We sell 1/10 scale radio-controlled cars and need a steering servo of our own to fit in them and sell as a spare.
What we want is a standard-size digital RC servo.

1. Output: 6 kg cm at 6 V for seconds at a time, and 60 degrees in 0.12 s. It must hold 1.5 kg cm for as long as the driver likes.
2. A jammed wheel will stall it briefly. It must survive that and draw no more than 2 A.
3. It runs on 4.8 to 6 V from the receiver. It follows pulses of 900 to 2100 microseconds, neutral at 1520, over at least 50 degrees to each side. It must never turn past 100 degrees to either side.
4. Free play at the output: 2.5 degrees at most.
5. It drops into an opening of 41 x 20.5 mm in a chassis plate 3 mm thick, with its lead fitted. Four M3 screws on 49.4 x 10.2 mm hold it on top of the plate. It may reach 31 mm below the plate's top face and 18 mm above it.
6. It takes our standard horns: 25 teeth, 5.9 mm over the spline, 4 mm deep, with a 2.6 mm screw. The steering link pulls at 20 mm radius.
7. Lead at least 180 mm long, with a three-pole receiver plug at 2.54 mm pitch, supply in the middle.
8. Mass 45 g at most.
9. It works at up to 50 °C under a closed car body.
10. We need 50,000 a year. This is a cheap product; cost decides wherever the figures above are met.
11. The maker is a plastics moulder with hand assembly benches. Its moulds for plastics must open straight, without slides. The closest bores it can hold spread over 0.065 mm.

# The design

**What the car asks of the shaft**

6 kg cm is 0.59 N m, and 60 degrees in 0.12 s is 500 degrees a second. The worst case is a stall with the link pulling sideways at 20 mm. The gears and the output's bearings are judged there.

**Decisions**

1. **Motor and ratio.** A round brushed motor of 17 x 18 mm is about the largest that stands in a body for a 20.5 mm opening. It turns 20,000 rpm and stalls at 5 mN m and 1.9 A; lead and bridge leave about 4.8 mN m. A ratio of 234 gives 20,000 / 234 = 85 rpm, or 513 degrees a second. At 90% a mesh, 4.8 mN m x 234 x 0.9⁴ = 0.74 N m, a quarter above the rating. The ratio must drop to buy speed, but at 50 °C copper resists 12% more, which leaves 0.74 / 1.12 = 0.66 N m and a floor of 234 x 0.59 / 0.66 = 209. If the run-up, the winding's own heat and the magnets' loss when hot, all to be measured, leave no ratio in between, it takes a dearer coreless motor.

2. **Four meshes, not three.** Three equal meshes need 6.2 to 1 each, so a 9-tooth pinion drives 55 teeth. In a 17 mm wheel that means module 0.3, and at stall over 120 MPa in the last roots at a 4.6 mm face. Four meshes of 9:52, 10:50, 8:27 and 10:24 let the modules grow with the load: 0.3, 0.3, 0.5 and 0.65.

3. **The train folds onto two pins.** With every gear on its own axis in a row, the centres add up to 3 x 9.15 + 11.4 = 38.9 mm. With half a motor and half a wheel at the ends that is 56 mm, against a 41 mm opening. Instead gears 1 and 3 share a long pin, and gear 2 runs on a short pin above the motor. Motor to output is then 20.55 mm. Gear 1 reaches under a hood that covers the motor pinion and carries the short pin.

4. **Acetal gears.** Metal gears would take a stall with more in hand, but three compound wheels and an output shaft cut from metal do not suit a cheap product. Unfilled acetal moulds teeth, bores, spline and stop lug in one shot each. At stall the last mesh carries 0.74 N m / 8.05 mm = 92 N. Over face and module, 92 / (4.6 x 0.65) = 31 MPa; a form factor near 0.53 makes it 58 MPa with one pair bearing. I estimate a peak of 74 MPa in the root's notch, where acetal yields at 67. At 50 °C it yields sooner still, so the last three meshes must get broader teeth, sized for that heat. The brief leaves 3.6 mm of height below and 2.4 mm above for them; mass and the tilt into the plate must then be checked again. The controller cuts back a lasting stall.

5. **Ball bearings on the output only.** Two MR106 bearings sit 9.4 mm apart, one in the cover and one inside the output wheel, round a hollow boss of the gear deck. At stall the link pulls 0.74 / 0.02 = 37 N, 4.55 mm above the upper bearing's middle, and the teeth push with 101 N. Each at its own worst direction of pull, the upper bearing sees about 74 N and the lower 100 N. I take their static rating as about 200 N, to be confirmed with the supplier. Together they carry about 142 N at most, so plain bores would lose 0.2 x 142 N x 3 mm = 0.09 N m and leave 0.65, little above the rating. The compound gears run greased on hardened 1.5 mm pins.

6. **Angle sensor straight under the output.** A 5 kilohm potentiometer passes its shaft up through the hollow boss. Four crush ribs in the output gear, 1.7 mm apart across flats of 1.8, grip it without play. A sensor on an earlier gear would read the backlash as travel.

7. **Stops in the cover.** A lug on the output gear meets two ribs at 90 degrees to each side. Pulses command 60.

8. **Three case pieces.** The gears sit above a deck and the motor, sensor and board below it. A cup with a lid would need a separate deck. A sleeve with the deck moulded in, closed by a cover at each end, opens straight everywhere. The material is PA6-GF30, stiff enough to hold gear centres, with most walls about 1 to 1.3 mm thick. Four 2 x 30 screws from below clamp all three.

9. **Fits for moulded bores.** Gear bores are 1.53 mm, held to -0.01/+0.055, so the smallest still turns on its pin. Sockets are 1.49 in the deck and 1.51 in the cover. A pin in a wide socket stays captive between the two.

10. **Lead and board.** One board lies inside the bottom cover, with an H-bridge, a 3.3 V regulator and a controller. The motor's tags solder straight into it. Three slack wires join the sensor, so the board can be soldered outside the case. The flat three-core lead arches from its pads to a rubber grommet, kept low and slim so that the servo can tilt into the plate.

**Making it at 50,000 a year**

- Case pieces: moulded with half a degree of draft on the deep walls. The top cover parts at the underside of the tabs, the sleeve just under its upper seam, the bottom cover just under its rim.
- Acetal gears: moulded, with each gear's toothings in one mould half. The pin gates of gears 1 to 3 lie 0.4 mm below their faces, so a stub cannot rub.
- Motor pinion: brass, turned, reamed and hobbed on its bore.
- Board: reflowed, all parts on top.
- Label and foam pad: die cut.
- Grommet: moulded EPDM; being rubber, it may have a slide.
- Bought: motor, potentiometer, bearings, pins, screws, wires, plug.

**Assembly and service**

1. Press the pinion on the motor. Fit the potentiometer, with its wires, from below and screw it down.
2. Insert the motor from below and drive its two M1.6 screws from above.
3. Slide gear 1 under the hood, press in both pins, and fit gear 2.
4. Press the output gear, with its bearing, onto the sensor's flats while a post backs the sensor from below. Fit gear 3 and grease the teeth.
5. Lower the top cover, with its bearing, over pins and shaft.
6. Solder lead and sensor wires to the board, insert board and grommet together, then solder the motor tags.
7. Close the base with its foam pad, drive four screws, test, and stick on the label.

Those four screws also give access to the gears. The electronics are soldered in and not meant for repair.

**Check against the brief**

| Need | Verdict |
|---|---|
| 6 kg cm for seconds | to be tested hot at the lower ratio, which spends the margin; at 234 to 1 a stall gives 0.74 N m cold and, counting copper alone, 0.66 at 50 °C, against 0.59 |
| 60 degrees in 0.12 s | missed from rest at 234 to 1, a lower ratio to be tested; 60 / 513 = 0.117 s at free speed leaves only 3 ms for friction and run-up, and an iron-core motor takes longer than that to run up |
| 1.5 kg cm held | to be tested; I expect about 2 kg cm, a third of the rating, at 234 to 1, and 1.8 at 209 |
| Short stalls | missed with these teeth, broader ones to be tested; root surfaces just yield, and acetal is weaker still at 50 °C |
| 2 A | open: 1.9 A for the motor alone, about 1.8 A behind lead and bridge, but its spread or a cold winding can use up the rest; the supplier must guarantee a ceiling, or the board limit the current |
| Supply, pulses | not shown: the model's board is bare; circuit and controller program are to be drawn up, then tested |
| Travel | room for 50 degrees met, 60 to be commanded; stops at 90, against 100, but whether lug and ribs hold a run into them at full speed is to be worked out and tested |
| Free play 2.5 degrees | to be tested; 1.3 at nominal sizes, about 1.8 in mid-tolerance and, in proportion, 2.5 with all bores at their widest, before wear; the new last mesh must get less backlash |
| Opening 41 x 20.5 | body met, 40.2 x 20.2; tilting in past the grommet needs about 40.95, to be tested; if it jams, the grommet's nose must be shorter |
| Below and above the plate's top | met as drawn, 27.4 and 15.6 mm; broader teeth may add up to 3.6 and 2.4 |
| M3 pattern, horn | met: 4.6 mm holes on 49.4 x 10.2; 25 teeth, 5.9 x 4 mm, 2.2 mm pilot for the 2.6 screw |
| Lead, plug | met, over 200 mm; 2.54 mm pitch, supply in the middle |
| Mass 45 g | to be weighed: 40 g as drawn, with a bare board; its parts and broader teeth come on top |
| 50 °C | to be tested. Over 30 K the gears outgrow the case by about 0.02 mm; with 0.03 of centre error that takes 0.04 of the 0.05 mm backlash; if the second mesh binds, it must get more |
| Straight moulds, bore spread | met: no plastic piece needs a slide; 0.01 + 0.055 = 0.065 mm |
| Cheap | not costed; to be done before moulds are ordered |

**Trade-offs I accept**

- The two fine meshes need gear centres within 0.03 mm. The sleeve's first shots must be measured and the steel corrected, or some servos will run rough.
- Seams and shaft have no seals, so this is not a servo for wet running.
- The crush ribs can slip along the sensor's flats. A pull or push on the horn goes into the ball bearings after about 0.15 mm of float.

For the buyer: the model that follows still has the 234 to 1 train and its narrow teeth. Both hold up its release, so please order no moulds until the new gears are drawn and tested and the servo is costed.

design.py (build123d, millimetres) builds the pieces and their assembly, and ends with product, the parts list, where each made piece names the folder of its shop programs. Its other words: bodies: what moves as one, the first standing still; joins: how the copies of a body hold; joints: a tree, each at 0 in the pose drawn; stops: copies that meet at the end of a range; couples: gears, screws, belts and cables; cables: drawn only; order: each copy with the way it comes from, and how far; show: about six seconds of the product at work; yearly: how many are made in a year; spec: the ratings, loads, sizes and flows of such a product; drives: what moves each axis; tools: tool points with their payload; tolerances: datums, sizes and fits that matter, by piece. Part 1 of 2:

FILE: design.py
"""Standard-size digital RC servo with plastic gears: 6 kg cm and 0.12 s for 60 degrees at 6 V.

The case runs along y, with the output shaft and the lead at +y. The three case pieces share one
origin, the middle of the base; every other piece stands on its own axis.
"""

import math
from collections import namedtuple

from build123d import *


# Case, outside
CASE_L, CASE_W, CASE_H = 40.2, 20.2, 38.75
CORNER_R = 1.5
DRAFT, SHORT_DRAFT = 0.5, 1.5  # deep walls, short walls
LOW_SEAM, HIGH_SEAM, SEAM_BREAK = 3.1, 24.5, 0.15
SHOULDER_Z, SHOULDER_R = 37, 0.6
SLOPE_Y, SLOPE_END_Z, SLOPE_R = -1.5, 32.7, 8  # the shoulder falls from here to the label end
CHAMFER_Y, CHAMFER_END_Z, CHAMFER_R = 16.6, 34.9, 1  # and from here to the cable end
CROWN_Z, CROWN_W, CROWN_R = 37.5, 18, 0.2  # label pad and shaft plate; the blend on their edges
PAD_FRONT_Y, PAD_BACK_Y, PAD_R = -13.5, -1.1, 0.6
PAD_BEVEL, PAD_LEDGE, PAD_LEDGE_DROP = 39, 0.15, 1
PLATE_FRONT_Y, PLATE_BACK_Y, PLATE_BEVEL, PLATE_H, PLATE_R = 0.5, 17.5, 40, 2.4, 0.3
NOTCH_R, PIN_CAP_R = 3.4, 1.9  # both round the middle pin
BOSS_FOOT_D, BOSS_TOP_D, SHAFT_HOLE_D = 13.8, 12.4, 6.3
RECESS_W, RECESS_L, RECESS_Y, RECESS_DEPTH, RECESS_R = 16.6, 10.4, -7.2, 0.4, 0.6
LABEL_W, LABEL_L, LABEL_T = RECESS_W - 0.5, RECESS_L - 0.5, 0.15
RELIEF_H, RELIEF_R, RELIEF_EDGE_R, BASE_R = 1.1, 2.3, 0.4, 1  # corner reliefs for the screw heads; the edge of the base

# Tabs: the mounting face of a standard-size servo
TAB_Z, TAB_T, TAB_W, TAB_SPAN = 27.4, 2.5, 16.8, 54.6
TAB_R, TAB_ROOT_R, TAB_DRAFT = 1.2, 0.7, 3
MOUNT_X, MOUNT_Y, MOUNT_D, MOUNT_THROAT = 10.2, 49.4, 4.6, 2.8

# Output: the standard 25-tooth horn spline
OUTPUT_Y, TIP_Z = 10.4, 43
SPLINE_TEETH, SPLINE_D, SPLINE_ROOT_D = 25, 5.9, 5.4
SPLINE_L, SPLINE_TAPER, SPLINE_CHAMFER = 4, 0.08, 0.5
HORN_HOLE_D, HORN_HOLE_DEPTH = 2.2, 9  # pilot for a 2.6 horn screw
TRAVEL, COMMANDED = 90, 60  # degrees to each side of neutral: to the stops, by the pulse

# Gear train, 234 to 1, natural acetal, greased
# At the stall torque of 0.74 N m the meshes carry 3.2, 15, 49 and 92 N. With one pair of teeth bearing alone, the roots bend with
# 20, 60, 56 and 58 MPa; with the root's notch, and the load shared as the teeth give, they peak at 26, 73, 74 and 74 MPa.
# Acetal yields at 67 MPa and bears 90 in bending: enough for a short stall, and for a third of the rating for good.
Mesh = namedtuple("Mesh", "module pinion wheel centres face shift pinion_d wheel_d backlash")  # shift: the pinion's
MOTOR_CENTRES, OUTPUT_CENTRES = 9.15, 11.4  # from the middle pin
MESH_1 = Mesh(0.3, 9, 52, MOTOR_CENTRES, 1.2, 0.45, 3.5, 15.92, 0.06)  # motor to gear 1
MESH_2 = Mesh(0.3, 10, 50, MOTOR_CENTRES, 1.7, 0.6, 3.87, 15.56, 0.05)  # gear 1 to gear 2
MESH_3 = Mesh(0.5, 8, 27, MOTOR_CENTRES, 3.6, 0.53, 5.38, 14.95, 0.06)  # gear 2 to gear 3
MESH_4 = Mesh(0.65, 10, 24, OUTPUT_CENTRES, 4.6, 0.48, 8.35, 16.95, 0.07)  # gear 3 to output
PRESSURE_ANGLE = 20
TIP_CLEARANCE, BROAD_TIP_CLEARANCE = 0.25, 0.32  # modules; the broad tips of gear 2 need more in the round roots of their pinion


def involute(angle):
    return math.tan(angle) - angle


def profile_shift(mesh, teeth):
    """The wheel takes what the centres leave."""
    pressure, half_sum = math.radians(PRESSURE_ANGLE), (mesh.pinion + mesh.wheel) / 2
    working = math.acos(mesh.module * half_sum * math.cos(pressure) / mesh.centres)
    return mesh.shift if teeth == mesh.pinion else half_sum * (involute(working) - involute(pressure)) / math.tan(pressure) - mesh.shift


def lean(height, angle=DRAFT):
    """How far a drafted or bevelled face moves over a height."""
    return height * math.tan(math.radians(angle))


MIDDLE_Y = OUTPUT_Y - OUTPUT_CENTRES
MOTOR_Y = MIDDLE_Y - MOTOR_CENTRES

# Fits and small radii
# As drawn, these fits and the backlash leave the output 1.3 degrees of free play.
PRESS, PUSH, RUNNING = 0.01, 0.01, 0.03  # tight, loose and loose by this much across
BORE_BAND, JOURNAL_BAND = [-0.01, 0.055], [-0.06, 0.02]  # under and over the size
SLIP, PLAY, END_FLOAT = 0.05, 0.1, 0.15
CRUSH, SEAT_RIBS, SEAT_RIB_R = 0.1, 8, 1  # crush ribs, tight by this much across
LEAD_IN, PIN_LEAD_IN, INSIDE_R = 0.3, 0.4, 0.4

# Heights in the gearbox
DECK_Z, DECK_T, CEILING_Z = 22.9, 1.3, 35.9
DECK_UNDER_Z = DECK_Z - DECK_T
GEAR_GAP, DECK_GAP = 0.25, 0.2  # between faces that pass each other; under the rim of gear 1
GATE_RECESS = 0.4  # the gates of gears 1 to 3 lie this far under their faces
GEAR_1_Z = DECK_Z + DECK_GAP
SEAT_1_Z = GEAR_1_Z + GATE_RECESS
GEAR_2_Z = GEAR_1_Z + MESH_1.face + GEAR_GAP
GEAR_3_Z = GEAR_2_Z + MESH_2.face + GEAR_GAP
WHEEL_3_Z = GEAR_3_Z + MESH_4.face + GEAR_GAP
GEAR_TOP_Z = WHEEL_3_Z + MESH_3.face
UPPER_BEARING_Z = GEAR_TOP_Z + GEAR_GAP
WHEEL_4_H = 5.3  # the output wheel reaches below its pinion, which backs its teeth
OUTPUT_Z = WHEEL_3_Z - GEAR_GAP - WHEEL_4_H

# Pins and MR106 ball bearings
PIN_D, PIN_BOSS_D, SHORT_BOSS_D = 1.5, 3.5, 3  # the cover's boss over the short pin stays outside the teeth of gear 3
LONG_PIN_Z, LONG_PIN_L, SHORT_PIN_Z, SHORT_PIN_L = 21.6, 15, 26.4, 10
BEARING_BORE, BEARING_D, BEARING_W, INNER_RING_D = 6, 10, 2.5, 7.4
RING_RELIEF_D, RING_RELIEF = 8.6, 0.2  # each shoulder touches one ring only

# Gear bodies
GEAR_BORE = PIN_D + RUNNING
DISH_1_D = 13
HAT_D, HAT_WALL, HAT_TOP, SLEEVE_D = 8.8, 1, 1.3, 3.6  # gear 2 sits over the hood like a hat; a sleeve inside it lengthens the bore
DIMPLE_R, DIMPLE_D, GATES = 5, 1.8, 3
DISH_3_D, DISH_3_DEPTH = 8.8, 1.3
HUB_D, DISH_4_D, DISH_4_DEPTH = 7.3, 11.4, 0.6
LUG_R, LUG_ANGLE, LUG_TOP_Z = 7, 40, UPPER_BEARING_Z - 2 * END_FLOAT
KEY_Z, KEY_DEPTH = OUTPUT_Z + BEARING_W + RING_RELIEF, 3  # the slot that drives the potentiometer
KEY_RIB_R, KEY_RIB_L, KEY_RIB_PITCH = 0.4, 1.8, 1.5  # two crush ribs on each of its sides, at its blind end
GEAR_1_SLIDE = 0.3  # how far gear 1 is pushed under the hood

# Motor and pinion
MOTOR_D, MOTOR_L, MOTOR_CAP_D, MOTOR_CAP_L = 17, 18, 15.4, 1
MOTOR_BOSS_D, MOTOR_BOSS_H, MOTOR_REAR_D, MOTOR_REAR_H = 5, 1.2, 4, 1.2
MOTOR_SHAFT_D, MOTOR_SHAFT_L, MOTOR_THREAD_L = 1, 3.9, 3
KNURL_D, KNURL_L = 1.03, 2  # a straight knurl, drawn plain over its ridges
TAG_X, TAG_W, TAG_T, TAG_L = 5.8, 1.4, 0.3, 1.5
MOTOR_Z = LOW_SEAM + MOTOR_L
PINION_L, PINION_BORE, PINION_LEAD_IN = 2.4, 1, 0.15
PINION_Z = MOTOR_Z + MOTOR_SHAFT_L - PINION_L

# Potentiometer
POT_D, POT_H, POT_BUSH_D, POT_BUSH_L = 11, 5, 3.9, 5
POT_SHAFT_D, POT_FLATS, POT_EAR_Y, POT_EAR_W, POT_EAR_T = 2.9, 1.8, -7.6, 4, 0.8
POT_LUG_X, POT_LUG_PITCH, POT_LUG_W, POT_LUG_L = -4, 2.2, 1, 2.5

# Case, inside
COVER_WALL, CASE_WALL, BASE_WALL, BASE_FLOOR, ROOF = 1, 1.3, 1.05, 1.2, 1.2
LIP_T, LIP_H = 0.8, 0.9
POST_R, TUBE_R, BASE_SEAT_R = 1.9, 2.1, 3.2  # round each case screw: top cover, middle case, bottom cover
STOP_R, STOP_L, STOP_T, STOP_END_T, STOP_H = 5.3, 4.9, 3, 0.6, 1.8  # a wedge from the collar to the wall; the lug meets this height of it
HOOD_D, HOOD_BORE, HOOD_ROOF_Z, HOOD_ROOF = 6.1, 4.1, 25.4, 1
HOOD_POST_D, HOOD_FLAT, HOOD_TOP_Z = 4, 1.4, 28.4
RIB_T, DECK_RIB_T, DECK_RIB_H, LEDGE_X, PARTITION_H = 1.2, 1, 0.6, 7, 9
PARTITION_Y = MOTOR_Y + MOTOR_D / 2 + 2 * PLAY + RIB_T / 2
SEAT_WALL, SEAT_H = 1, 2
PARTING_Z = HIGH_SEAM - SEAM_BREAK
FOOT_W, FOOT_L = (size - 2 * lean(PARTING_Z - LOW_SEAM) for size in (CASE_W, CASE_L))

# Screws: thread, length, head diameter, head height
Screw = namedtuple("Screw", "d length head_d head_h")
CASE_SCREW, SENSOR_SCREW, MOTOR_SCREW = Screw(2, 30, 3.4, 1.1), Screw(2, 5, 3.8, 1.6), Screw(1.6, 4, 3.2, 1.3)
SCREW_X, SCREW_Y, SCREW_THREAD_L = 7.8, 17.8, 8
SCREW_CLEAR_D, SCREW_PILOT_D = 2.2, 1.7
PILOT_END_Z = (31.9, 33.9)  # at the label end, at the cable end
MOTOR_SCREW_X, MOTOR_SCREW_CLEAR_D = 5, 1.8

# Board and its foam pad
BOARD_W, BOARD_L, BOARD_T, BOARD_R, BOARD_HOLE_D = 15.8, 36.8, 0.8, 0.5, 4.6
BOARD_CUT_W, BOARD_CUT_L, BOARD_CUT_R = 3.6, 4.1, 1.5
BOARD_Z = LOW_SEAM - BOARD_T
TAG_HOLE_D, LEAD_HOLE_D, SENSOR_HOLE_D = 1.6, 0.8, 0.6
TAG_PADS = [(-TAG_X, MOTOR_Y), (TAG_X, MOTOR_Y)]
LEAD_PADS = [(-2.4, 9.7), (0, 9.7), (2.4, 9.7)]  # signal, supply, ground
SENSOR_PADS = [(-6.1, 8.8), (-6.1, 10.8), (-6.1, 12.8)]  # ground, wiper, 3.3 V
FOAM_W, FOAM_L, FOAM_T, FOAM_Y, FOAM_R = 10, 14, 1.6, 4.5, 1

# Lead
# The grommet lies low and slim, so that the servo tilts into the standard opening of 41 x 20.5 in a plate 3 thick.
LEAD_Z, WIRE_D, SENSOR_WIRE_D = 5.8, 1.3, 0.8
LEAD_BEND_R, SENSOR_BEND_R, SENSOR_LOOP_ANGLE = 3 * WIRE_D, 2.5, -60
GROMMET_Y = FOOT_L / 2 - BASE_WALL / 2
NOTCH_W, NOTCH_H, NOTCH_MOUTH, SQUEEZE, NECK_L = 6, 2.5, 7, 0.2, 1.2
NOTCH_Z = LEAD_Z - NOTCH_H / 2
FLANGE, FLANGE_T, NOSE_W, NOSE_H, NOSE_L, NOSE_R = 0.8, 1, 5.6, 2.7, 2.5, 0.5
PLUG_W, PLUG_L, PLUG_H, PLUG_PITCH, PLUG_KEY = 7.9, 14, 2.6, 2.54, 0.6
CONTACT_W, CONTACT_L, CONTACT_Y, RECEIVER_PIN = 1.6, 10, 3.2, 0.64
PLUG_AT, PLUG_HEADING = (10, 70, PLUG_H / 2), 180
# The lead droops, rolls onto its edge and curls round to the plug: x, y, z of the middle core, heading, fall, roll
LEAD_WAY = [(0, 24, LEAD_Z, 90, 0, 0), (0, 30.5, 5.3, 89, 9, 0), (0.6, 37.5, 4.2, 84, 9, 18), (2.5, 47.5, 3.6, 77, 2, 42),
            (5.5, 55, 3.7, 55, 0, 35), (20, 59, 2.1, -15, 0, 70), (58, 44, 2.1, -10, 0, 90), (82, 62, 2.1, 90, 0, 90),
            (60, 82, 2.1, 185, 0, 90), (26, 71, 1.7, 190, 0, 45)]

UP = (Align.CENTER, Align.CENTER, Align.MIN)
DOWN = (Align.CENTER, Align.CENTER, Align.MAX)


def level(z, y=0):
    """A level sketch plane with its origin on the centre line."""
    return Plane(origin=(0, y, z), x_dir=(1, 0, 0), z_dir=(0, 0, 1))


def polar(radius, angle):
    return radius * math.cos(math.radians(angle)), radius * math.sin(math.radians(angle))


def corner_blocks(z, radius, size=9):
    """Four blocks that fill the corners of the case, rounded about the screws."""
    with BuildSketch(level(z)) as blocks:
        with GridLocations(2 * (SCREW_X - radius) + size, 2 * (SCREW_Y - radius) + size, 2, 2):
            RectangleRounded(size, size, radius)
    return blocks.sketch


def side_outline(drop=0):
    """The top cover from the side, with its slope and its chamfer; drop lowers both for the room inside."""
    end, top = CASE_L / 2, SHOULDER_Z - drop
    with BuildSketch(Plane.YZ) as side:
        Polygon((-end - 1, LOW_SEAM), (end + 1, LOW_SEAM), (end, CHAMFER_END_Z - drop), (CHAMFER_Y, top), (SLOPE_Y, top), (-end, SLOPE_END_Z - drop), align=None)
        fillet(side.vertices().group_by(Axis.Y)[-1].sort_by(Axis.X)[0], SLOPE_R)
        fillet(side.vertices().group_by(Axis.Y)[-1].sort_by(Axis.X)[-1], CHAMFER_R)
    return side.sketch


def crown_section(z, front, back, radius):
    """A level section of the label pad or the shaft plate."""
    with BuildSketch(level(z, (front + back) / 2)) as section:
        RectangleRounded(CROWN_W + 2 * lean(CROWN_Z - z, SHORT_DRAFT), back - front, radius)
    return section.sketch


def gear_outline(mesh, teeth, z, toward):
    """Involute teeth with fully rounded roots, at height z. A wheel turns a tooth, a pinion a gap, to the angle toward."""
    is_pinion, pressure, step = teeth == mesh.pinion, math.radians(PRESSURE_ANGLE), 360 / teeth
    tip_d, mate_d = (mesh.pinion_d, mesh.wheel_d) if is_pinion else (mesh.wheel_d, mesh.pinion_d)
    base_r, tip_r = mesh.module * teeth / 2 * math.cos(pressure), tip_d / 2
    clearance = BROAD_TIP_CLEARANCE if is_pinion and mesh == MESH_2 else TIP_CLEARANCE
    root_r = mesh.centres - mate_d / 2 - clearance * mesh.module
    thickness = math.pi / 2 + 2 * profile_shift(mesh, teeth) * math.tan(pressure) - mesh.backlash / 2 / mesh.module

    def roll(r):
        return math.acos(min(base_r / r, 1))

    def half_tooth(r):
        return math.degrees(thickness / teeth + involute(pressure) - involute(roll(r)))

    foot_r = root_r
    for _ in range(10):  # the flank ends where the round of the root is tangent to it
        half_gap = math.radians(step / 2 - half_tooth(foot_r))
        foot_r = root_r * math.cos(roll(foot_r) + half_gap) / (math.cos(roll(foot_r)) - math.sin(half_gap))
    radii = [foot_r + (tip_r - foot_r) * share for share in (0, 0.1, 0.2, 0.35, 0.55, 0.75, 1)]
    with BuildLine() as tooth:
        for side in (-1, 1):
            Spline(*[polar(r, side * half_tooth(r)) for r in radii])
        CenterArc((0, 0), tip_r, -half_tooth(tip_r), 2 * half_tooth(tip_r))
        ThreePointArc(polar(foot_r, half_tooth(foot_r)), polar(root_r, step / 2), polar(foot_r, step - half_tooth(foot_r)))
    with BuildSketch(level(z)) as outline:
        make_face([edge.rotate(Axis.Z, toward + step * (k + is_pinion / 2)) for k in range(teeth) for edge in tooth.edges()])
    return outline.sketch


def bearing_seat(z, y=0):
    """The section of a bore whose crush ribs grip an outer ring."""
    with BuildSketch(level(z, y)) as seat:
        Circle((BEARING_D + PLAY) / 2)
        with PolarLocations((BEARING_D - CRUSH) / 2 + SEAT_RIB_R, SEAT_RIBS):
            Circle(SEAT_RIB_R, mode=Mode.SUBTRACT)
    return seat.sketch


def roof_edges(solid):
    """The rim of the faces that look up, without the creases that run across them."""
    roof = solid.faces().filter_by(lambda face: face.normal_at().Z > 0.5)
    return [edge for edge in roof.edges() if abs(edge.center().X) > 1 or abs(edge.center().Y) > SCREW_Y]


def make_top_cover():
    pin_bosses = ((MIDDLE_Y, GEAR_TOP_Z - DISH_3_DEPTH + END_FLOAT, PIN_BOSS_D, LONG_PIN_Z + LONG_PIN_L),
                  (MOTOR_Y, GEAR_TOP_Z + END_FLOAT, SHORT_BOSS_D, SHORT_PIN_Z + SHORT_PIN_L))
    room_h, stop_z = CEILING_Z - HIGH_SEAM, LUG_TOP_Z - STOP_H
    with BuildPart() as cover:
        # Shell: widest at the underside of the tabs, where the mould parts
        with BuildSketch(level(TAB_Z)) as waist:
            RectangleRounded(CASE_W, CASE_L, CORNER_R)
        extrude(amount=CROWN_Z - TAB_Z, taper=DRAFT)
        extrude(waist.sketch, amount=HIGH_SEAM - TAB_Z, taper=DRAFT)
        extrude(side_outline(), amount=CASE_W, both=True, mode=Mode.INTERSECT)
        fillet(roof_edges(cover), SHOULDER_R)
        chamfer(cover.edges().group_by(Axis.Z)[0], SEAM_BREAK)

        # Shaft plate with its notch, and the cone over the bearing
        with BuildPart() as plate:
            loft([crown_section(CROWN_Z - down, PLATE_FRONT_Y - lean(down, SHORT_DRAFT), PLATE_BACK_Y + lean(down, PLATE_BEVEL), PLATE_R)
                  for down in (0, PLATE_H)], ruled=True)
            with Locations((0, MIDDLE_Y, SHOULDER_Z)):
                Cylinder(NOTCH_R, CROWN_Z - SHOULDER_Z, align=UP, mode=Mode.SUBTRACT)
            fillet(plate.edges().group_by(Axis.Z)[-1], CROWN_R)
        with Locations((0, OUTPUT_Y, CROWN_Z)):
            Cone(BOSS_FOOT_D / 2, BOSS_TOP_D / 2, CASE_H - CROWN_Z, align=UP)
        fillet(cover.edges().group_by(Axis.Z)[-1], CROWN_R)

        # Label pad: a bevelled front with a fine ledge, the cap over the middle pin, and the recess
        steps = ((0, 0), (PAD_LEDGE_DROP, 0), (PAD_LEDGE_DROP + PAD_LEDGE / 3, PAD_LEDGE), (CROWN_Z - SLOPE_END_Z, PAD_LEDGE))
        with BuildPart() as pad:
            loft([crown_section(CROWN_Z - down, PAD_FRONT_Y - lean(down, PAD_BEVEL) - out, PAD_BACK_Y + lean(down, SHORT_DRAFT), PAD_R)
                  for down, out in steps], ruled=True)
            with Locations((0, MIDDLE_Y, CROWN_Z)):
                Cylinder(PIN_CAP_R, ROOF, align=DOWN)
            fillet(pad.edges().group_by(Axis.Z)[-1], CROWN_R)
        with BuildSketch(level(CROWN_Z, RECESS_Y)):
            RectangleRounded(RECESS_W, RECESS_L, RECESS_R)
        extrude(amount=-RECESS_DEPTH, taper=TAB_DRAFT, mode=Mode.SUBTRACT)

        # Tabs with four open holes
        with BuildSketch(level(TAB_Z)):
            RectangleRounded(TAB_W, TAB_SPAN, TAB_R)
        extrude(amount=TAB_T, taper=TAB_DRAFT)
        tab_edges = cover.edges().filter_by(Axis.X).filter_by(lambda edge: math.isclose(edge.center().Z, TAB_Z + TAB_T, abs_tol=0.01))
        fillet(tab_edges.filter_by_position(Axis.Y, -CASE_L / 2, CASE_L / 2), TAB_ROOT_R)
        with BuildSketch(level(TAB_Z)) as roots:  # the blends between the sides of the tabs and the case
            RectangleRounded(TAB_W, TAB_SPAN, TAB_R)
            Rectangle(TAB_W + 2 * TAB_ROOT_R + PLAY, CASE_L - 3 * PLAY)
            fillet(roots.vertices().filter_by(lambda v: math.isclose(abs(v.X), TAB_W / 2, abs_tol=0.01) and abs(v.Y) < CASE_L / 2), TAB_ROOT_R)
        extrude(amount=TAB_T, taper=TAB_DRAFT)
        with Locations((0, 0, TAB_Z)), GridLocations(MOUNT_X, MOUNT_Y, 2, 2):
            Cone(MOUNT_D / 2, MOUNT_D / 2 + lean(TAB_T, SHORT_DRAFT), TAB_T, align=UP, mode=Mode.SUBTRACT)
        with BuildSketch(level(TAB_Z + TAB_T)):
            with GridLocations(MOUNT_X, TAB_SPAN, 2, 2):
                Rectangle(MOUNT_THROAT + 2 * lean(TAB_T, TAB_DRAFT), TAB_SPAN - MOUNT_Y)
        extrude(amount=-TAB_T, taper=TAB_DRAFT, mode=Mode.SUBTRACT)

        # Gear room with corner posts, bearing collar, pin bosses and the two stops
        with BuildPart(mode=Mode.SUBTRACT) as room:
            with BuildSketch(level(HIGH_SEAM)):
                RectangleRounded(CASE_W - 2 * COVER_WALL, CASE_L - 2 * COVER_WALL, CORNER_R)
            extrude(amount=room_h, taper=DRAFT)
            extrude(side_outline(ROOF), amount=CASE_W, both=True, mode=Mode.INTERSECT)
            fillet(roof_edges(room), INSIDE_R)
            for z in (SLOPE_END_Z - ROOF / 2, CEILING_Z):  # the hollow of the label pad
                front = PAD_FRONT_Y + ROOF / math.cos(math.radians(PAD_BEVEL)) - lean(CROWN_Z - z, PAD_BEVEL)
                with BuildSketch(level(z, (front + OUTPUT_Y) / 2)):
                    RectangleRounded(CROWN_W - 2 * COVER_WALL + 2 * lean(CEILING_Z - z, SHORT_DRAFT), OUTPUT_Y - front, PAD_R)
            loft(ruled=True)
            extrude(corner_blocks(CEILING_Z, POST_R + lean(room_h)), amount=-room_h, taper=DRAFT, mode=Mode.SUBTRACT)
            with Locations((0, OUTPUT_Y, UPPER_BEARING_Z)):
                Cylinder(BEARING_D / 2 + ROOF, CEILING_Z - UPPER_BEARING_Z, align=UP, mode=Mode.SUBTRACT)
            for y, z, boss_d, _ in pin_bosses:
                with Locations((0, y, z)):
                    Cone(boss_d / 2, boss_d / 2 + lean(CEILING_Z - z, TAB_DRAFT), CEILING_Z - z, align=UP, mode=Mode.SUBTRACT)
            with BuildSketch(level(stop_z, OUTPUT_Y)):
                with Locations(Rotation(0, 0, 90 - TRAVEL - LUG_ANGLE / 2)), Locations((STOP_R, 0)):
                    Polygon((0, 0), (0, -STOP_T), (STOP_L, -STOP_END_T), (STOP_L, 0), align=None)
                mirror(about=Plane.YZ)
            extrude(amount=CEILING_Z - stop_z, mode=Mode.SUBTRACT)

        # Bearing seat, pin sockets and screw pilots, each with a lead-in
        extrude(bearing_seat(UPPER_BEARING_Z, OUTPUT_Y), amount=BEARING_W, mode=Mode.SUBTRACT)
        with Locations((0, OUTPUT_Y, UPPER_BEARING_Z)):
            Cone(BEARING_D / 2 + LEAD_IN, BEARING_D / 2 - LEAD_IN, 2 * LEAD_IN, align=UP, mode=Mode.SUBTRACT)
            Cylinder(RING_RELIEF_D / 2, BEARING_W + RING_RELIEF, align=UP, mode=Mode.SUBTRACT)
            Cylinder(SHAFT_HOLE_D / 2, CASE_H - UPPER_BEARING_Z, align=UP, mode=Mode.SUBTRACT)
        for y, z, _, pin_top in pin_bosses:
            with Locations((0, y, z)):
                Cylinder((PIN_D + PUSH) / 2, pin_top + PLAY - z, align=UP, mode=Mode.SUBTRACT)
                Cone(PIN_D / 2 + PIN_LEAD_IN, (PIN_D + PUSH) / 2, LEAD_IN, align=UP, mode=Mode.SUBTRACT)
        for y, end_z in zip((-SCREW_Y, SCREW_Y), PILOT_END_Z):
            depth = end_z - HIGH_SEAM
            with Locations((0, y, HIGH_SEAM)), GridLocations(2 * SCREW_X, 0, 2, 1):
                Cone((SCREW_PILOT_D + lean(depth)) / 2, (SCREW_PILOT_D - lean(depth)) / 2, depth, align=UP, mode=Mode.SUBTRACT)
                Cone(SCREW_CLEAR_D / 2, SCREW_PILOT_D / 2, 2 * LEAD_IN, align=UP, mode=Mode.SUBTRACT)
    return cover.part


def make_middle_case():
    lip_w, lip_l = (size - 2 * (COVER_WALL + PLAY) for size in (CASE_W, CASE_L))
    depth, hood_h, shoulder_h = DECK_UNDER_Z - LOW_SEAM, HOOD_ROOF_Z + HOOD_ROOF - DECK_Z, OUTPUT_Z - DECK_Z
    foot_l = OUTPUT_CENTRES + POT_EAR_Y
    with BuildPart() as case:
        # Sleeve: widest just under the upper seam, where the mould parts
        with BuildSketch(level(PARTING_Z)) as waist:
            RectangleRounded(CASE_W, CASE_L, CORNER_R)
        extrude(amount=LOW_SEAM - PARTING_Z, taper=DRAFT)
        chamfer(case.edges().group_by(Axis.Z)[0], SEAM_BREAK)
        extrude(waist.sketch, amount=SEAM_BREAK, taper=45)

        # Sunken gear deck, and four lips that locate the top cover
        with BuildSketch(level(DECK_Z)):
            Rectangle(lip_w - 2 * LIP_T, lip_l - 2 * LIP_T)
            add(corner_blocks(0, TUBE_R), mode=Mode.SUBTRACT)
        extrude(amount=HIGH_SEAM - DECK_Z, mode=Mode.SUBTRACT)
        with BuildSketch(level(HIGH_SEAM)):
            Rectangle(lip_w, lip_l)
            Rectangle(lip_w - 2 * LIP_T, lip_l - 2 * LIP_T, mode=Mode.SUBTRACT)
            add(corner_blocks(0, POST_R + LEAD_IN), mode=Mode.SUBTRACT)
        extrude(amount=LIP_H)
        rim = case.edges().group_by(Axis.Z)[-1]
        chamfer(rim.filter_by(lambda edge: abs(edge.center().X) > lip_w / 2 - PLAY or abs(edge.center().Y) > lip_l / 2 - PLAY), LEAD_IN)

        # Room for motor, sensor and board, with screw tubes, a partition and four ledges for the board
        with BuildPart(mode=Mode.SUBTRACT) as room:
            with BuildSketch(level(LOW_SEAM)):
                Rectangle(CASE_W - 2 * CASE_WALL + 2 * lean(depth), CASE_L - 2 * CASE_WALL + 2 * lean(depth))
            extrude(amount=depth, taper=DRAFT)
            fillet(room.edges().group_by(Axis.Z)[-1], INSIDE_R)
            extrude(corner_blocks(DECK_UNDER_Z, TUBE_R + lean(depth)), amount=-depth, taper=DRAFT, mode=Mode.SUBTRACT)
            with BuildSketch(level(DECK_UNDER_Z, PARTITION_Y)):
                Rectangle(CASE_W, RIB_T)
            extrude(amount=-PARTITION_H, taper=DRAFT, mode=Mode.SUBTRACT)
            with BuildSketch(level(DECK_UNDER_Z)):
                with Locations((0, PARTITION_Y), (0, OUTPUT_Y)), GridLocations(CASE_W, 0, 2, 1):
                    Rectangle(CASE_W - 2 * (LEDGE_X - lean(depth)), RIB_T)
            extrude(amount=-depth, taper=DRAFT, mode=Mode.SUBTRACT)

        # Notch for the grommet, with a flared mouth
        with BuildSketch(Plane.XZ.offset(-GROMMET_Y)):
            side = [(NOTCH_MOUTH / 2, LOW_SEAM), (NOTCH_W / 2 + lean(NOTCH_H), NOTCH_Z), (NOTCH_W / 2, NOTCH_Z + NOTCH_H)]
            Polygon(*side, *[(-x, z) for x, z in reversed(side)], align=None)
        extrude(amount=CASE_WALL, both=True, mode=Mode.SUBTRACT)

        # Under the deck: motor seat, foot of the long pin, sensor seat and its screw boss
        with BuildSketch(level(DECK_UNDER_Z, MOTOR_Y)):
            SlotCenterToCenter(2 * MOTOR_SCREW_X, 2 * POST_R)
            Circle(MOTOR_BOSS_D / 2 + SEAT_WALL)
            with Locations((0, MOTOR_CENTRES + foot_l / 2)):  # the foot runs on into the screw boss
                SlotCenterToCenter(foot_l, PIN_BOSS_D, rotation=90)
        extrude(amount=MOTOR_Z - DECK_UNDER_Z)
        with BuildSketch(level(DECK_UNDER_Z, OUTPUT_Y)):
            Circle(POT_D / 2 + PLAY + SEAT_WALL)
            Rectangle(CASE_W - 2 * COVER_WALL, DECK_RIB_T)
            Circle(POT_D / 2 + PLAY, mode=Mode.SUBTRACT)
        extrude(amount=-SEAT_H)
        with Locations((0, OUTPUT_Y + POT_EAR_Y, DECK_UNDER_Z - POT_H + POT_EAR_T)):
            Cone(SENSOR_SCREW.d, SENSOR_SCREW.d + lean(POT_H), POT_H - POT_EAR_T, align=UP)
            Cylinder(SCREW_PILOT_D / 2, SENSOR_SCREW.length - POT_EAR_T + 0.5, align=UP, mode=Mode.SUBTRACT)
            Cone(SCREW_CLEAR_D / 2, SCREW_PILOT_D / 2, LEAD_IN, align=UP, mode=Mode.SUBTRACT)

        # On the deck: hollow boss for the lower bearing, cut back for gear 1; its ribs; the seat of gear 1
        with BuildPart():
            with Locations((0, OUTPUT_Y, DECK_Z)):
                Cone(HUB_D / 2 + lean(shoulder_h), HUB_D / 2, shoulder_h, align=UP)
            with BuildSketch(level(OUTPUT_Z, MIDDLE_Y)):
                Circle(OUTPUT_CENTRES - BEARING_BORE / 2 - SLIP)
            extrude(amount=-shoulder_h, taper=DRAFT, mode=Mode.SUBTRACT)
        with Locations((0, OUTPUT_Y, DECK_Z)):
            Box(lip_w - LIP_T, DECK_RIB_T, DECK_RIB_H, align=UP)
        with Locations((0, OUTPUT_Y, OUTPUT_Z)):
            Cylinder((BEARING_BORE - PUSH) / 2, BEARING_W - PLAY, align=UP)
        chamfer(case.edges().group_by(Axis.Z)[-1], LEAD_IN, LEAD_IN / 2)
        with Locations((0, MIDDLE_Y, DECK_Z)):
            Cylinder(PIN_BOSS_D / 2, SEAT_1_Z - DECK_Z, align=UP)

        # Hood over the motor pinion, open toward gear 1; its post carries the short pin
        with BuildPart():
            with Locations((0, MOTOR_Y, DECK_Z)):
                Cone(HOOD_D / 2, HOOD_D / 2 - lean(hood_h, SHORT_DRAFT), hood_h, align=UP)
            with BuildSketch(level(DECK_Z + hood_h, MIDDLE_Y)):
                Circle(MESH_1.wheel_d / 2 + GEAR_GAP + lean(hood_h))
            extrude(amount=-hood_h, taper=DRAFT, mode=Mode.SUBTRACT)
        with BuildSketch(level(HOOD_ROOF_Z, MOTOR_Y)):
            Circle(HOOD_POST_D / 2)
            with Locations((0, HOOD_FLAT)):
                Rectangle(HOOD_D, HOOD_D, align=(Align.CENTER, Align.MIN), mode=Mode.SUBTRACT)
        extrude(amount=HOOD_TOP_Z - HOOD_ROOF_Z, taper=DRAFT)

        # Bores for motor, sensor, pins and case screws
        with Locations((0, MOTOR_Y, MOTOR_Z)):
            Cylinder(HOOD_BORE / 2, HOOD_ROOF_Z - MOTOR_Z, align=UP, mode=Mode.SUBTRACT)
            Cylinder((MOTOR_BOSS_D + SLIP) / 2, MOTOR_BOSS_H + PLAY, align=UP, mode=Mode.SUBTRACT)
            Cone((MOTOR_BOSS_D + LEAD_IN) / 2, (MOTOR_BOSS_D + SLIP) / 2, LEAD_IN, align=UP, mode=Mode.SUBTRACT)
            with GridLocations(2 * MOTOR_SCREW_X, 0, 2, 1):
                Cylinder(MOTOR_SCREW_CLEAR_D / 2, DECK_Z - MOTOR_Z, align=UP, mode=Mode.SUBTRACT)
        bore_h, bore_r = KEY_Z - DECK_UNDER_Z, (POT_BUSH_D + PLAY) / 2
        with Locations((0, OUTPUT_Y, DECK_UNDER_Z)):
            Cone(bore_r + lean(bore_h) / 2, bore_r - lean(bore_h) / 2, bore_h, align=UP, mode=Mode.SUBTRACT)
            Cone(bore_r + LEAD_IN, bore_r - LEAD_IN, 2 * LEAD_IN, align=UP, mode=Mode.SUBTRACT)
        for y, z, floor_z in ((MIDDLE_Y, SEAT_1_Z, LONG_PIN_Z), (MOTOR_Y, HOOD_TOP_Z, SHORT_PIN_Z)):
            with Locations((0, y, z)):
                Cylinder((PIN_D - PRESS) / 2, z - floor_z, align=DOWN, mode=Mode.SUBTRACT)
                Cone((PIN_D - PRESS) / 2, (PIN_D + LEAD_IN) / 2, LEAD_IN, align=DOWN, mode=Mode.SUBTRACT)
        half = (HIGH_SEAM - LOW_SEAM) / 2  # two core pins meet in the middle of each tube
        with Locations((0, 0, LOW_SEAM + half)), GridLocations(2 * SCREW_X, 2 * SCREW_Y, 2, 2):
            Cone(SCREW_CLEAR_D / 2, SCREW_CLEAR_D / 2 + lean(half), half, align=UP, mode=Mode.SUBTRACT)
            Cone(SCREW_CLEAR_D / 2 + lean(half), SCREW_CLEAR_D / 2, half, align=DOWN, mode=Mode.SUBTRACT)
    return case.part


def make_bottom_cover():
    room_w, room_l = FOOT_W - 2 * BASE_WALL, FOOT_L - 2 * BASE_WALL
    lip_y = (OUTPUT_Y + PARTITION_Y) / 2
    lip_l = OUTPUT_Y - PARTITION_Y - RIB_T + 2 * lean(DECK_UNDER_Z - LOW_SEAM) - 2 * PLAY
    with BuildPart() as cover:
        # Tray with a relief for a screw head in each corner
        with BuildSketch(level(LOW_SEAM - SEAM_BREAK)) as waist:
            RectangleRounded(FOOT_W, FOOT_L, CORNER_R - lean(PARTING_Z - LOW_SEAM))
        extrude(amount=SEAM_BREAK - LOW_SEAM, taper=DRAFT)
        fillet(cover.edges().group_by(Axis.Z)[0], BASE_R)
        extrude(waist.sketch, amount=SEAM_BREAK, taper=45)
        extrude(corner_blocks(RELIEF_H, RELIEF_R), amount=-RELIEF_H, taper=-TAB_DRAFT, mode=Mode.SUBTRACT)
        relief_edges = cover.edges().filter_by_position(Axis.Z, RELIEF_H - 0.01, RELIEF_H + 0.01)
        fillet(relief_edges.filter_by(lambda edge: abs(edge.center().X) > FOOT_W / 2 - CORNER_R / 2 or abs(edge.center().Y) > FOOT_L / 2 - CORNER_R / 2), RELIEF_EDGE_R)

        # Room for the board, between four screw seats
        with BuildPart(mode=Mode.SUBTRACT) as room:
            with BuildSketch(level(BASE_FLOOR)):
                Rectangle(room_w, room_l)
                add(corner_blocks(0, BASE_SEAT_R), mode=Mode.SUBTRACT)
            extrude(amount=LOW_SEAM - BASE_FLOOR)
            fillet(room.edges().group_by(Axis.Z)[0], INSIDE_R)
        with Locations((0, 0, RELIEF_H)), GridLocations(2 * SCREW_X, 2 * SCREW_Y, 2, 2):
            Cylinder(SCREW_CLEAR_D / 2, LOW_SEAM - RELIEF_H, align=UP, mode=Mode.SUBTRACT)

        # Two lips that enter between the ledges of the middle case
        with BuildSketch(level(BASE_FLOOR, lip_y)):
            with GridLocations(room_w - LIP_T, 0, 2, 1):
                Rectangle(LIP_T, lip_l)
        extrude(amount=LOW_SEAM - BASE_FLOOR + LIP_H)
        chamfer(cover.edges().group_by(Axis.Z)[-1], LEAD_IN)

        # Tongue that closes the notch under the grommet
        for z, width, draft in ((LOW_SEAM, NOTCH_MOUTH, 0), (NOTCH_Z, NOTCH_W, lean(NOTCH_Z - LOW_SEAM, SHORT_DRAFT))):
            with BuildSketch(level(z, GROMMET_Y - SEAM_BREAK / 2)):
                Rectangle(width - PLAY, BASE_WALL - SEAM_BREAK - 2 * draft)
        loft(ruled=True)
    return cover.part


def circle_at(part, radius, z):
    """The round edges of that radius at height z."""
    return part.edges().filter_by(GeomType.CIRCLE).filter_by(lambda edge: abs(edge.radius - radius) < PLAY and abs(edge.arc_center.Z - z) < 0.01)


def make_first_gear():
    """The wheel that the motor drives, dished underneath, with its pinion on top."""
    with BuildPart() as gear:
        extrude(gear_outline(MESH_1, MESH_1.wheel, 0, -90), amount=MESH_1.face)
        extrude(gear_outline(MESH_2, MESH_2.pinion, MESH_1.face, -90), amount=GEAR_3_Z - GEAR_1_Z - MESH_1.face)
        Cone(DISH_1_D / 2, DISH_1_D / 2 - GATE_RECESS, GATE_RECESS, align=UP, mode=Mode.SUBTRACT)
        Hole(GEAR_BORE / 2)
        chamfer(circle_at(gear, GEAR_BORE / 2, GATE_RECESS), LEAD_IN / 2)
        chamfer(circle_at(gear, GEAR_BORE / 2, GEAR_3_Z - GEAR_1_Z), LEAD_IN, LEAD_IN / 2)
    return gear.part


def make_second_gear():
    """A wheel with dimples for its gates, a hollow hat that clears the hood, a sleeve down to the hood's post, and a pinion on top."""
    hat_h, sleeve_z = WHEEL_3_Z - GEAR_GAP - GEAR_2_Z, HOOD_TOP_Z - GEAR_2_Z
    room_h, room_r = hat_h - HAT_TOP, HAT_D / 2 - HAT_WALL
    sleeve_top_r = SLEEVE_D / 2 + lean(room_h - sleeve_z, SHORT_DRAFT)
    with BuildPart() as gear:
        extrude(gear_outline(MESH_2, MESH_2.wheel, 0, 90), amount=MESH_2.face)
        Cone(HAT_D / 2, HAT_D / 2 - lean(hat_h, SHORT_DRAFT), hat_h, align=UP)
        fillet(gear.edges().group_by(Axis.Z)[-1], HAT_WALL)
        fillet(circle_at(gear, HAT_D / 2, MESH_2.face), INSIDE_R)
        extrude(gear_outline(MESH_3, MESH_3.pinion, hat_h, 90), amount=GEAR_TOP_Z - GEAR_2_Z - hat_h)
        Cone(room_r, room_r - lean(room_h, SHORT_DRAFT), room_h, align=UP, mode=Mode.SUBTRACT)
        with Locations((0, 0, sleeve_z)):
            Cone(SLEEVE_D / 2, sleeve_top_r, room_h - sleeve_z, align=UP)
        fillet(circle_at(gear, room_r - lean(room_h, SHORT_DRAFT), room_h) + circle_at(gear, sleeve_top_r, room_h), INSIDE_R)
        with PolarLocations(DIMPLE_R, GATES):
            Cone(DIMPLE_D / 2, DIMPLE_D / 2 - GATE_RECESS / 2, GATE_RECESS, align=UP, mode=Mode.SUBTRACT)
        Hole(GEAR_BORE / 2)
        chamfer(circle_at(gear, GEAR_BORE / 2, sleeve_z), LEAD_IN)
    return gear.part


def make_third_gear():
    """A long pinion under a dished wheel with dimples for its gates."""
    pinion_h, height = WHEEL_3_Z - GEAR_3_Z, GEAR_TOP_Z - GEAR_3_Z
    with BuildPart() as gear:
        extrude(gear_outline(MESH_4, MESH_4.pinion, 0, 90), amount=pinion_h)
        extrude(gear_outline(MESH_3, MESH_3.wheel, pinion_h, -90), amount=MESH_3.face)
        with Locations((0, 0, height)):
            Cone(DISH_3_D / 2 - LEAD_IN, DISH_3_D / 2, DISH_3_DEPTH, align=DOWN, mode=Mode.SUBTRACT)
        fillet(circle_at(gear, DISH_3_D / 2 - LEAD_IN, height - DISH_3_DEPTH), INSIDE_R)
        with Locations((0, 0, height)), PolarLocations(DIMPLE_R, GATES):
            Cone(DIMPLE_D / 2 - GATE_RECESS / 2, DIMPLE_D / 2, GATE_RECESS, align=DOWN, mode=Mode.SUBTRACT)
        Hole(GEAR_BORE / 2)
        chamfer(circle_at(gear, GEAR_BORE / 2, 0), LEAD_IN)
    return gear.part


def make_output_gear():
    """Final wheel, stop lug, journal and spline in one piece."""
    shoulder, tip, dish_z = UPPER_BEARING_Z - END_FLOAT - OUTPUT_Z, TIP_Z - OUTPUT_Z, WHEEL_4_H - DISH_4_DEPTH
    journal_r, journal_h, step = (BEARING_BORE - PUSH) / 2, BEARING_W + END_FLOAT, 360 / SPLINE_TEETH
    collar_h = tip - SPLINE_L - shoulder - journal_h
    with BuildPart() as gear:
        # Wheel, hub, stop lug and journal
        extrude(gear_outline(MESH_4, MESH_4.wheel, 0, -90), amount=WHEEL_4_H)
        with Locations((0, 0, dish_z)):
            Cone(DISH_4_D / 2 - LEAD_IN, DISH_4_D / 2, DISH_4_DEPTH, align=UP, mode=Mode.SUBTRACT)
            Cone(HUB_D / 2 + lean(shoulder - dish_z), HUB_D / 2, shoulder - dish_z, align=UP)
        fillet(circle_at(gear, HUB_D / 2, dish_z) + circle_at(gear, DISH_4_D / 2 - LEAD_IN, dish_z), INSIDE_R)
        with BuildSketch(level(dish_z)):
            Polygon((0, 0), polar(LUG_R, 90 - LUG_ANGLE / 2), polar(LUG_R, 90 + LUG_ANGLE / 2), align=None)
        extrude(amount=LUG_TOP_Z - OUTPUT_Z - dish_z, taper=DRAFT)
        with Locations((0, 0, shoulder)):
            Cylinder(journal_r, journal_h, align=UP)
        with Locations((0, 0, shoulder + journal_h)):
            Cone(journal_r, journal_r - lean(collar_h), collar_h, align=UP)

        # Spline with a chamfered tip, and the hole for the horn screw
        with BuildPart():
            tooth = ((SPLINE_ROOT_D, -0.42), (SPLINE_D, -0.13), (SPLINE_D, 0.13), (SPLINE_ROOT_D, 0.42))  # diameter, share of a pitch
            for z, more in ((tip - SPLINE_L, SPLINE_TAPER / 2), (tip, -SPLINE_TAPER / 2)):
                with BuildSketch(level(z)):
                    Polygon(*[polar((d + more) / 2, 90 + step * (k + share)) for k in range(SPLINE_TEETH) for d, share in tooth], align=None)
            loft(ruled=True)
            with Locations((0, 0, tip)):
                Cone(SPLINE_D / 2 - SPLINE_CHAMFER + SPLINE_L, SPLINE_D / 2 - SPLINE_CHAMFER, SPLINE_L, align=DOWN, mode=Mode.INTERSECT)
        with Locations((0, 0, tip)):
            Cone(HORN_HOLE_D / 2 - lean(HORN_HOLE_DEPTH), HORN_HOLE_D / 2, HORN_HOLE_DEPTH, align=DOWN, mode=Mode.SUBTRACT)
        chamfer(circle_at(gear, HORN_HOLE_D / 2, tip), LEAD_IN)

        # Underside: ribbed seat of the lower bearing, and a slot whose ribs grip the flats of the potentiometer
        extrude(bearing_seat(0), amount=BEARING_W, mode=Mode.SUBTRACT)
        Cone(BEARING_D / 2 + LEAD_IN, BEARING_D / 2 - LEAD_IN, 2 * LEAD_IN, align=UP, mode=Mode.SUBTRACT)
        Cylinder(RING_RELIEF_D / 2, KEY_Z - OUTPUT_Z, align=UP, mode=Mode.SUBTRACT)
        with BuildSketch(level(KEY_Z - OUTPUT_Z)):
            Circle(POT_SHAFT_D / 2 + PLAY)
            Rectangle(POT_FLATS + PLAY, BEARING_BORE, mode=Mode.INTERSECT)
        extrude(amount=KEY_DEPTH, mode=Mode.SUBTRACT)
        mouth = gear.edges().filter_by_position(Axis.Z, KEY_Z - OUTPUT_Z - 0.01, KEY_Z - OUTPUT_Z + 0.01)
        chamfer(mouth.filter_by(lambda edge: edge.length < BEARING_BORE), LEAD_IN)
        with Locations((0, 0, KEY_Z + KEY_DEPTH - KEY_RIB_L - OUTPUT_Z)), GridLocations(POT_FLATS - CRUSH + 2 * KEY_RIB_R, KEY_RIB_PITCH, 2, 2):
            Cylinder(KEY_RIB_R, KEY_RIB_L, align=UP)
            Cone(KEY_RIB_R / 2, KEY_RIB_R, 2 * LEAD_IN, align=DOWN)
    return gear.part


def make_motor_pinion():
    """Hobbed brass pinion, pressed on the knurl of the motor shaft."""
    with BuildPart() as pinion:
        extrude(gear_outline(MESH_1, MESH_1.pinion, 0, 90), amount=PINION_L)
        Hole(PINION_BORE / 2)
        chamfer(circle_at(pinion, PINION_BORE / 2, 0), PINION_LEAD_IN)
    return pinion.part


def board_outline():
    with BuildSketch() as outline:
        Rectangle(BOARD_W, BOARD_L)
        with GridLocations(BOARD_W, BOARD_L, 2, 2):
            RectangleRounded(2 * BOARD_CUT_W, 2 * BOARD_CUT_L, BOARD_CUT_R, mode=Mode.SUBTRACT)
        fillet(outline.vertices().filter_by(lambda v: abs(v.X) > BOARD_W / 2 - PLAY or abs(v.Y) > BOARD_L / 2 - PLAY), BOARD_R)
    return outline.sketch


def make_control_board():
    """The bare board, with cut corners and a hole for the motor's rear bearing."""
    with BuildPart() as board:
        extrude(board_outline(), amount=BOARD_T)
        for places, d in (([(0, MOTOR_Y)], BOARD_HOLE_D), (TAG_PADS, TAG_HOLE_D), (LEAD_PADS, LEAD_HOLE_D), (SENSOR_PADS, SENSOR_HOLE_D)):
            with Locations(*places):
                Hole(d / 2)
    return board.part


def lead_section():
    """The three cores side by side, seen along y."""
    with BuildSketch(Plane.XZ) as section:
        SlotOverall(3 * WIRE_D, WIRE_D)
    return section.sketch


def make_grommet():
    """Squeezed in its notch, it grips the flat lead; the end wall of the case stands between its flange and its nose."""
    neck_h, tip_y = NOTCH_H + 2 * SQUEEZE, NECK_L / 2 + NOSE_L
    with BuildPart() as grommet:
        with BuildSketch(Plane.XZ):
            Rectangle(NOTCH_W + 2 * SQUEEZE, neck_h)
        extrude(amount=NECK_L / 2, both=True)
        with BuildSketch(Plane.XZ.offset(NECK_L / 2)):
            RectangleRounded(NOTCH_W + 2 * FLANGE, NOTCH_H + 2 * FLANGE, FLANGE)
        extrude(amount=FLANGE_T)
        for y, width, height in ((NECK_L / 2, NOTCH_W + 2 * FLANGE, neck_h), (tip_y, NOSE_W, NOSE_H)):
            with BuildSketch(Plane.XZ.offset(-y)):
                RectangleRounded(width, height, NOSE_R)
        loft(ruled=True)
        extrude(lead_section(), amount=2 * NOSE_L, both=True, mode=Mode.SUBTRACT)
        chamfer(grommet.faces().sort_by(Axis.Y)[-1].inner_wires()[0].edges(), LEAD_IN)
    return grommet.part


def make_foam_pad():
    """Drawn at its free thickness: it presses the board onto the ledges."""
    with BuildPart() as pad:
        with BuildSketch():
            RectangleRounded(FOAM_W, FOAM_L, FOAM_R)
        extrude(amount=FOAM_T)
    return pad.part


def make_label():
    with BuildPart() as label:
        with BuildSketch():
            RectangleRounded(LABEL_W, LABEL_L, RECESS_R)
        extrude(amount=LABEL_T)
    return label.part


# Bought parts


def make_motor_can():
    with BuildPart() as can:
        Cylinder(MOTOR_D / 2, MOTOR_L - MOTOR_CAP_L, align=DOWN)
        fillet(can.edges().group_by(Axis.Z)[-1], 0.7)
        Cylinder(MOTOR_CAP_D / 2, MOTOR_L, align=DOWN)
        Cylinder(MOTOR_BOSS_D / 2, MOTOR_BOSS_H, align=UP)
        with Locations((0, 0, -MOTOR_L)):
            Cylinder(MOTOR_REAR_D / 2, MOTOR_REAR_H, align=DOWN)
            with GridLocations(2 * TAG_X, 0, 2, 1):
                Box(TAG_T, TAG_W, TAG_L, align=DOWN)
        with Locations((0, 0, MOTOR_BOSS_H)):
            Cylinder((MOTOR_SHAFT_D + SLIP) / 2, MOTOR_BOSS_H + MOTOR_L, align=DOWN, mode=Mode.SUBTRACT)
        with GridLocations(2 * MOTOR_SCREW_X, 0, 2, 1):
            Cylinder(MOTOR_SCREW.d / 2, MOTOR_THREAD_L, align=DOWN, mode=Mode.SUBTRACT)
    return can.part


def make_motor_shaft():
    """Its end has a plain pilot and a straight knurl for the pinion."""
    with BuildPart() as shaft:
        with Locations((0, 0, MOTOR_SHAFT_L)):
            Cylinder(MOTOR_SHAFT_D / 2, MOTOR_SHAFT_L + MOTOR_L, align=DOWN)
        chamfer(shaft.edges().group_by(Axis.Z)[-1], 0.15)
        with Locations((0, 0, MOTOR_SHAFT_L - PINION_L)):
            Cylinder(KNURL_D / 2, KNURL_L, align=UP)
    return shaft.part


def make_potentiometer_body():
    with BuildPart() as body:
        Cylinder(POT_D / 2, POT_H, align=DOWN)
        Cylinder(POT_BUSH_D / 2, POT_BUSH_L, align=UP)
        with BuildSketch(level(-POT_H, POT_EAR_Y / 2)):
            SlotCenterToCenter(-POT_EAR_Y, POT_EAR_W, rotation=90)
            with Locations((0, POT_EAR_Y / 2)):
                Circle(SCREW_CLEAR_D / 2, mode=Mode.SUBTRACT)
        extrude(amount=POT_EAR_T)
        with Locations((POT_LUG_X, 0, -POT_H)), GridLocations(0, POT_LUG_PITCH, 1, 3):
            Box(TAG_T, POT_LUG_W, POT_LUG_L, align=DOWN)
        with Locations((0, 0, -POT_H / 2)):
            Cylinder((POT_SHAFT_D + SLIP) / 2, POT_H + POT_BUSH_L, align=UP, mode=Mode.SUBTRACT)
    return body.part

def make_potentiometer_shaft():
    key_z = KEY_Z - DECK_UNDER_Z - 2 * END_FLOAT  # neither its tip nor its shoulder touches the output gear
    with BuildPart() as shaft:
        with Locations((0, 0, key_z)):
            Cylinder(POT_SHAFT_D / 2, key_z + POT_H / 2, align=DOWN)
        with BuildSketch(level(key_z)):
            Circle(POT_SHAFT_D / 2)
            Rectangle(POT_FLATS, POT_D, mode=Mode.INTERSECT)
        extrude(amount=KEY_DEPTH)
        chamfer(shaft.edges().group_by(Axis.Z)[-1], LEAD_IN)
    return shaft.part


def make_bearing_ring(inside, outside):
    with BuildPart() as ring:
        with BuildSketch():
            Circle(outside / 2)
            Circle(inside / 2, mode=Mode.SUBTRACT)
        extrude(amount=BEARING_W)
        chamfer(ring.edges().filter_by(GeomType.CIRCLE), 0.1)
    return ring.part


def make_pin(length):
    with BuildPart() as pin:
        Cylinder(PIN_D / 2, length, align=UP)
        chamfer(pin.edges().filter_by(GeomType.CIRCLE), 0.15)
    return pin.part


def make_screw(d, length, head_d, head_h):
    """Pan head with a cross recess; the shank points to -z."""
    with BuildPart() as screw:
        Cylinder(head_d / 2, head_h, align=UP)
        fillet(screw.edges().group_by(Axis.Z)[-1], head_h / 2)
        Cylinder(d / 2, length, align=DOWN)
        chamfer(screw.edges().group_by(Axis.Z)[0], d / 6)
        with BuildSketch(level(head_h)):
            Rectangle(head_d * 0.6, d / 4)
            Rectangle(d / 4, head_d * 0.6)
        extrude(amount=-head_h * 0.7, mode=Mode.SUBTRACT)
    return screw.part


def make_plug_housing():
    """The wires enter at y = 0; two chamfers key it in the receiver."""
    with BuildPart() as housing:
        Box(PLUG_W, PLUG_L, PLUG_H, align=(Align.CENTER, Align.MIN, Align.CENTER))
        chamfer(housing.edges().filter_by(Axis.Y).group_by(Axis.Z)[0], PLUG_KEY)
        with GridLocations(PLUG_PITCH, 0, 3, 1):
            Box(CONTACT_W, CONTACT_Y + CONTACT_L, CONTACT_W, align=(Align.CENTER, Align.MIN, Align.CENTER), mode=Mode.SUBTRACT)
            Box(1, PLUG_L, 1, align=(Align.CENTER, Align.MIN, Align.CENTER), mode=Mode.SUBTRACT)
            with Locations((0, PLUG_L * 0.6, 0)):
                Box(1.2, 3, PLUG_H, align=UP, mode=Mode.SUBTRACT)
    return housing.part


def make_plug_contact():
    """Socket for a square pin of the receiver."""
    with BuildPart() as contact:
        Box(CONTACT_W, CONTACT_L, CONTACT_W, align=(Align.CENTER, Align.MIN, Align.CENTER))
        with Locations((0, CONTACT_L, 0)):
            Box(RECEIVER_PIN, CONTACT_L * 0.6, RECEIVER_PIN, align=(Align.CENTER, Align.MAX, Align.CENTER), mode=Mode.SUBTRACT)
    return contact.part


PLUG_PLACE = Location(PLUG_AT, (0, 0, PLUG_HEADING - 90))


def lead_core(k):
    """Core k of the lead (-1 signal, 0 supply, 1 ground), from its pad in an arch to the grommet, and on to its contact in the plug."""
    pad_x, pad_y = LEAD_PADS[k + 1]
    way = [([pad_x, pad_y, LOW_SEAM], [0, 0, 1]), ([(pad_x + k * WIRE_D) / 2, pad_y + LEAD_BEND_R, LOW_SEAM + LEAD_BEND_R], [0, 1, 0]),
           ([k * WIRE_D, GROMMET_Y - NECK_L / 2 - FLANGE_T, LEAD_Z], [0, 1, 0])]
    for x, y, z, heading, fall, roll in LEAD_WAY:
        across, rise = polar(k * WIRE_D, roll)
        dx, dy = polar(across, heading - 90)
        way.append(([x + dx, y + dy, z + rise], [*polar(1, heading), -lean(1, fall)]))
    for y in (-1, CONTACT_Y):
        way.append((list((PLUG_PLACE * Pos(k * PLUG_PITCH, y, 0)).position), [*polar(1, PLUG_HEADING), 0]))
    return [["case", point, direction] for point, direction in way]


def sensor_wire(k):
    """From lug k of the potentiometer down to its pad, in an S that lets the board be soldered outside the case."""
    r, down, out = SENSOR_BEND_R, Vector(0, 0, -1), Vector(polar(1, SENSOR_LOOP_ANGLE))
    lug, pad = Vector(POT_LUG_X, OUTPUT_Y + k * POT_LUG_PITCH, DECK_UNDER_Z - POT_H - POT_LUG_L), Vector(*SENSOR_PADS[k + 1], LOW_SEAM)
    over_pad = Vector(pad.X, pad.Y, lug.Z)
    way = [(lug, down), (lug + (out + down) * r, out), (lug + (2 * out + down) * r, out), (lug + (3 * out + 2 * down) * r, down),
           (lug + (2 * out + 3 * down) * r, -out), (over_pad + (out + 3 * down) * r, -out), (over_pad + 4 * down * r, down), (pad, down)]
    return [["case", list(point), list(direction)] for point, direction in way]


if __name__ == "__main__":
    inner_ring, outer_ring = make_bearing_ring(BEARING_BORE, INNER_RING_D), make_bearing_ring(INNER_RING_D + PLAY, BEARING_D)
    case_screw, motor_screw, contact = make_screw(*CASE_SCREW), make_screw(*MOTOR_SCREW), make_plug_contact()
    assembly = Compound(children=[
        Location((0, 0, 0)) * make_middle_case(),  # Middle case-1
        Location((0, 0, 0)) * make_top_cover(),  # Top cover-1
        Location((0, 0, 0)) * make_bottom_cover(),  # Bottom cover-1
        Location((0, RECESS_Y, CROWN_Z - RECESS_DEPTH)) * make_label(),  # Label-1
        Location((0, OUTPUT_Y, OUTPUT_Z)) * make_output_gear(),  # Output gear-1
        Location((0, MIDDLE_Y, GEAR_3_Z)) * make_third_gear(),  # Third gear-1
        Location((0, MOTOR_Y, GEAR_2_Z)) * make_second_gear(),  # Second gear-1
        Location((0, MIDDLE_Y, GEAR_1_Z)) * make_first_gear(),  # First gear-1
        Location((0, MOTOR_Y, PINION_Z)) * make_motor_pinion(),  # Motor pinion-1
        Location((0, MOTOR_Y, MOTOR_Z)) * make_motor_can(),  # Motor can-1
        Location((0, MOTOR_Y, MOTOR_Z)) * make_motor_shaft(),  # Motor shaft-1
        Location((0, MIDDLE_Y, LONG_PIN_Z)) * make_pin(LONG_PIN_L),  # Long pin-1
        Location((0, MOTOR_Y, SHORT_PIN_Z)) * make_pin(SHORT_PIN_L),  # Short pin-1
        Location((0, OUTPUT_Y, OUTPUT_Z)) * inner_ring,  # Bearing inner ring-1
        Location((0, OUTPUT_Y, OUTPUT_Z)) * outer_ring,  # Bearing outer ring-1
        Location((0, OUTPUT_Y, UPPER_BEARING_Z)) * inner_ring,  # Bearing inner ring-2
        Location((0, OUTPUT_Y, UPPER_BEARING_Z)) * outer_ring,  # Bearing outer ring-2
        Location((0, OUTPUT_Y, DECK_UNDER_Z)) * make_potentiometer_body(),  # Potentiometer body-1
        Location((0, OUTPUT_Y, DECK_UNDER_Z)) * make_potentiometer_shaft(),  # Potentiometer shaft-1
        Location((0, 0, BOARD_Z)) * make_control_board(),  # Control board-1
        Location((0, FOAM_Y, BASE_FLOOR)) * make_foam_pad(),  # Foam pad-1
        Location((0, GROMMET_Y, LEAD_Z)) * make_grommet(),  # Grommet-1
        Location((0, OUTPUT_Y + POT_EAR_Y, DECK_UNDER_Z - POT_H), (180, 0, 0)) * make_screw(*SENSOR_SCREW),  # Sensor screw-1
        *[Location((x, MOTOR_Y, DECK_Z)) * motor_screw for x in (-MOTOR_SCREW_X, MOTOR_SCREW_X)],  # Motor screw
        *[Location((x, y, RELIEF_H), (180, 0, 0)) * case_screw for y in (-SCREW_Y, SCREW_Y) for x in (-SCREW_X, SCREW_X)],  # Case screw
        PLUG_PLACE * make_plug_housing(),  # Plug housing-1
        *[PLUG_PLACE * Pos(k * PLUG_PITCH, CONTACT_Y, 0) * contact for k in (-1, 0, 1)],  # Plug contact
    ])

CASE_LOOK = {"material": "PA6-GF30", "finish": "#38353c plastic"}
GEAR_LOOK = {"material": "acetal (POM)", "finish": "#eeeee6 plastic"}
MOTOR = "brushed DC motor 17 x 18, iron core, knurled shaft 1 mm, 6 V, 20000 rpm, stall 5 mN m at 1.9 A"
SENSOR = "servo potentiometer 11 mm, 5k linear, 220 deg, flatted shaft"
BEARING = "ball bearing MR106, 6 x 10 x 2.5"
PLUG = "servo plug JR type, 3 poles at 2.54 mm, crimp contacts, 6 V 3 A"
CASE_SCREWS = [f"Case screw-{n}" for n in (1, 2, 3, 4)]
ABOVE, BELOW = [0, 0, 1], [0, 0, -1]


def spindle(name, y, z):
    return {"name": name, "type": "hinge", "on": "case", "moves": name, "at": [0, y, z], "axis": ABOVE}
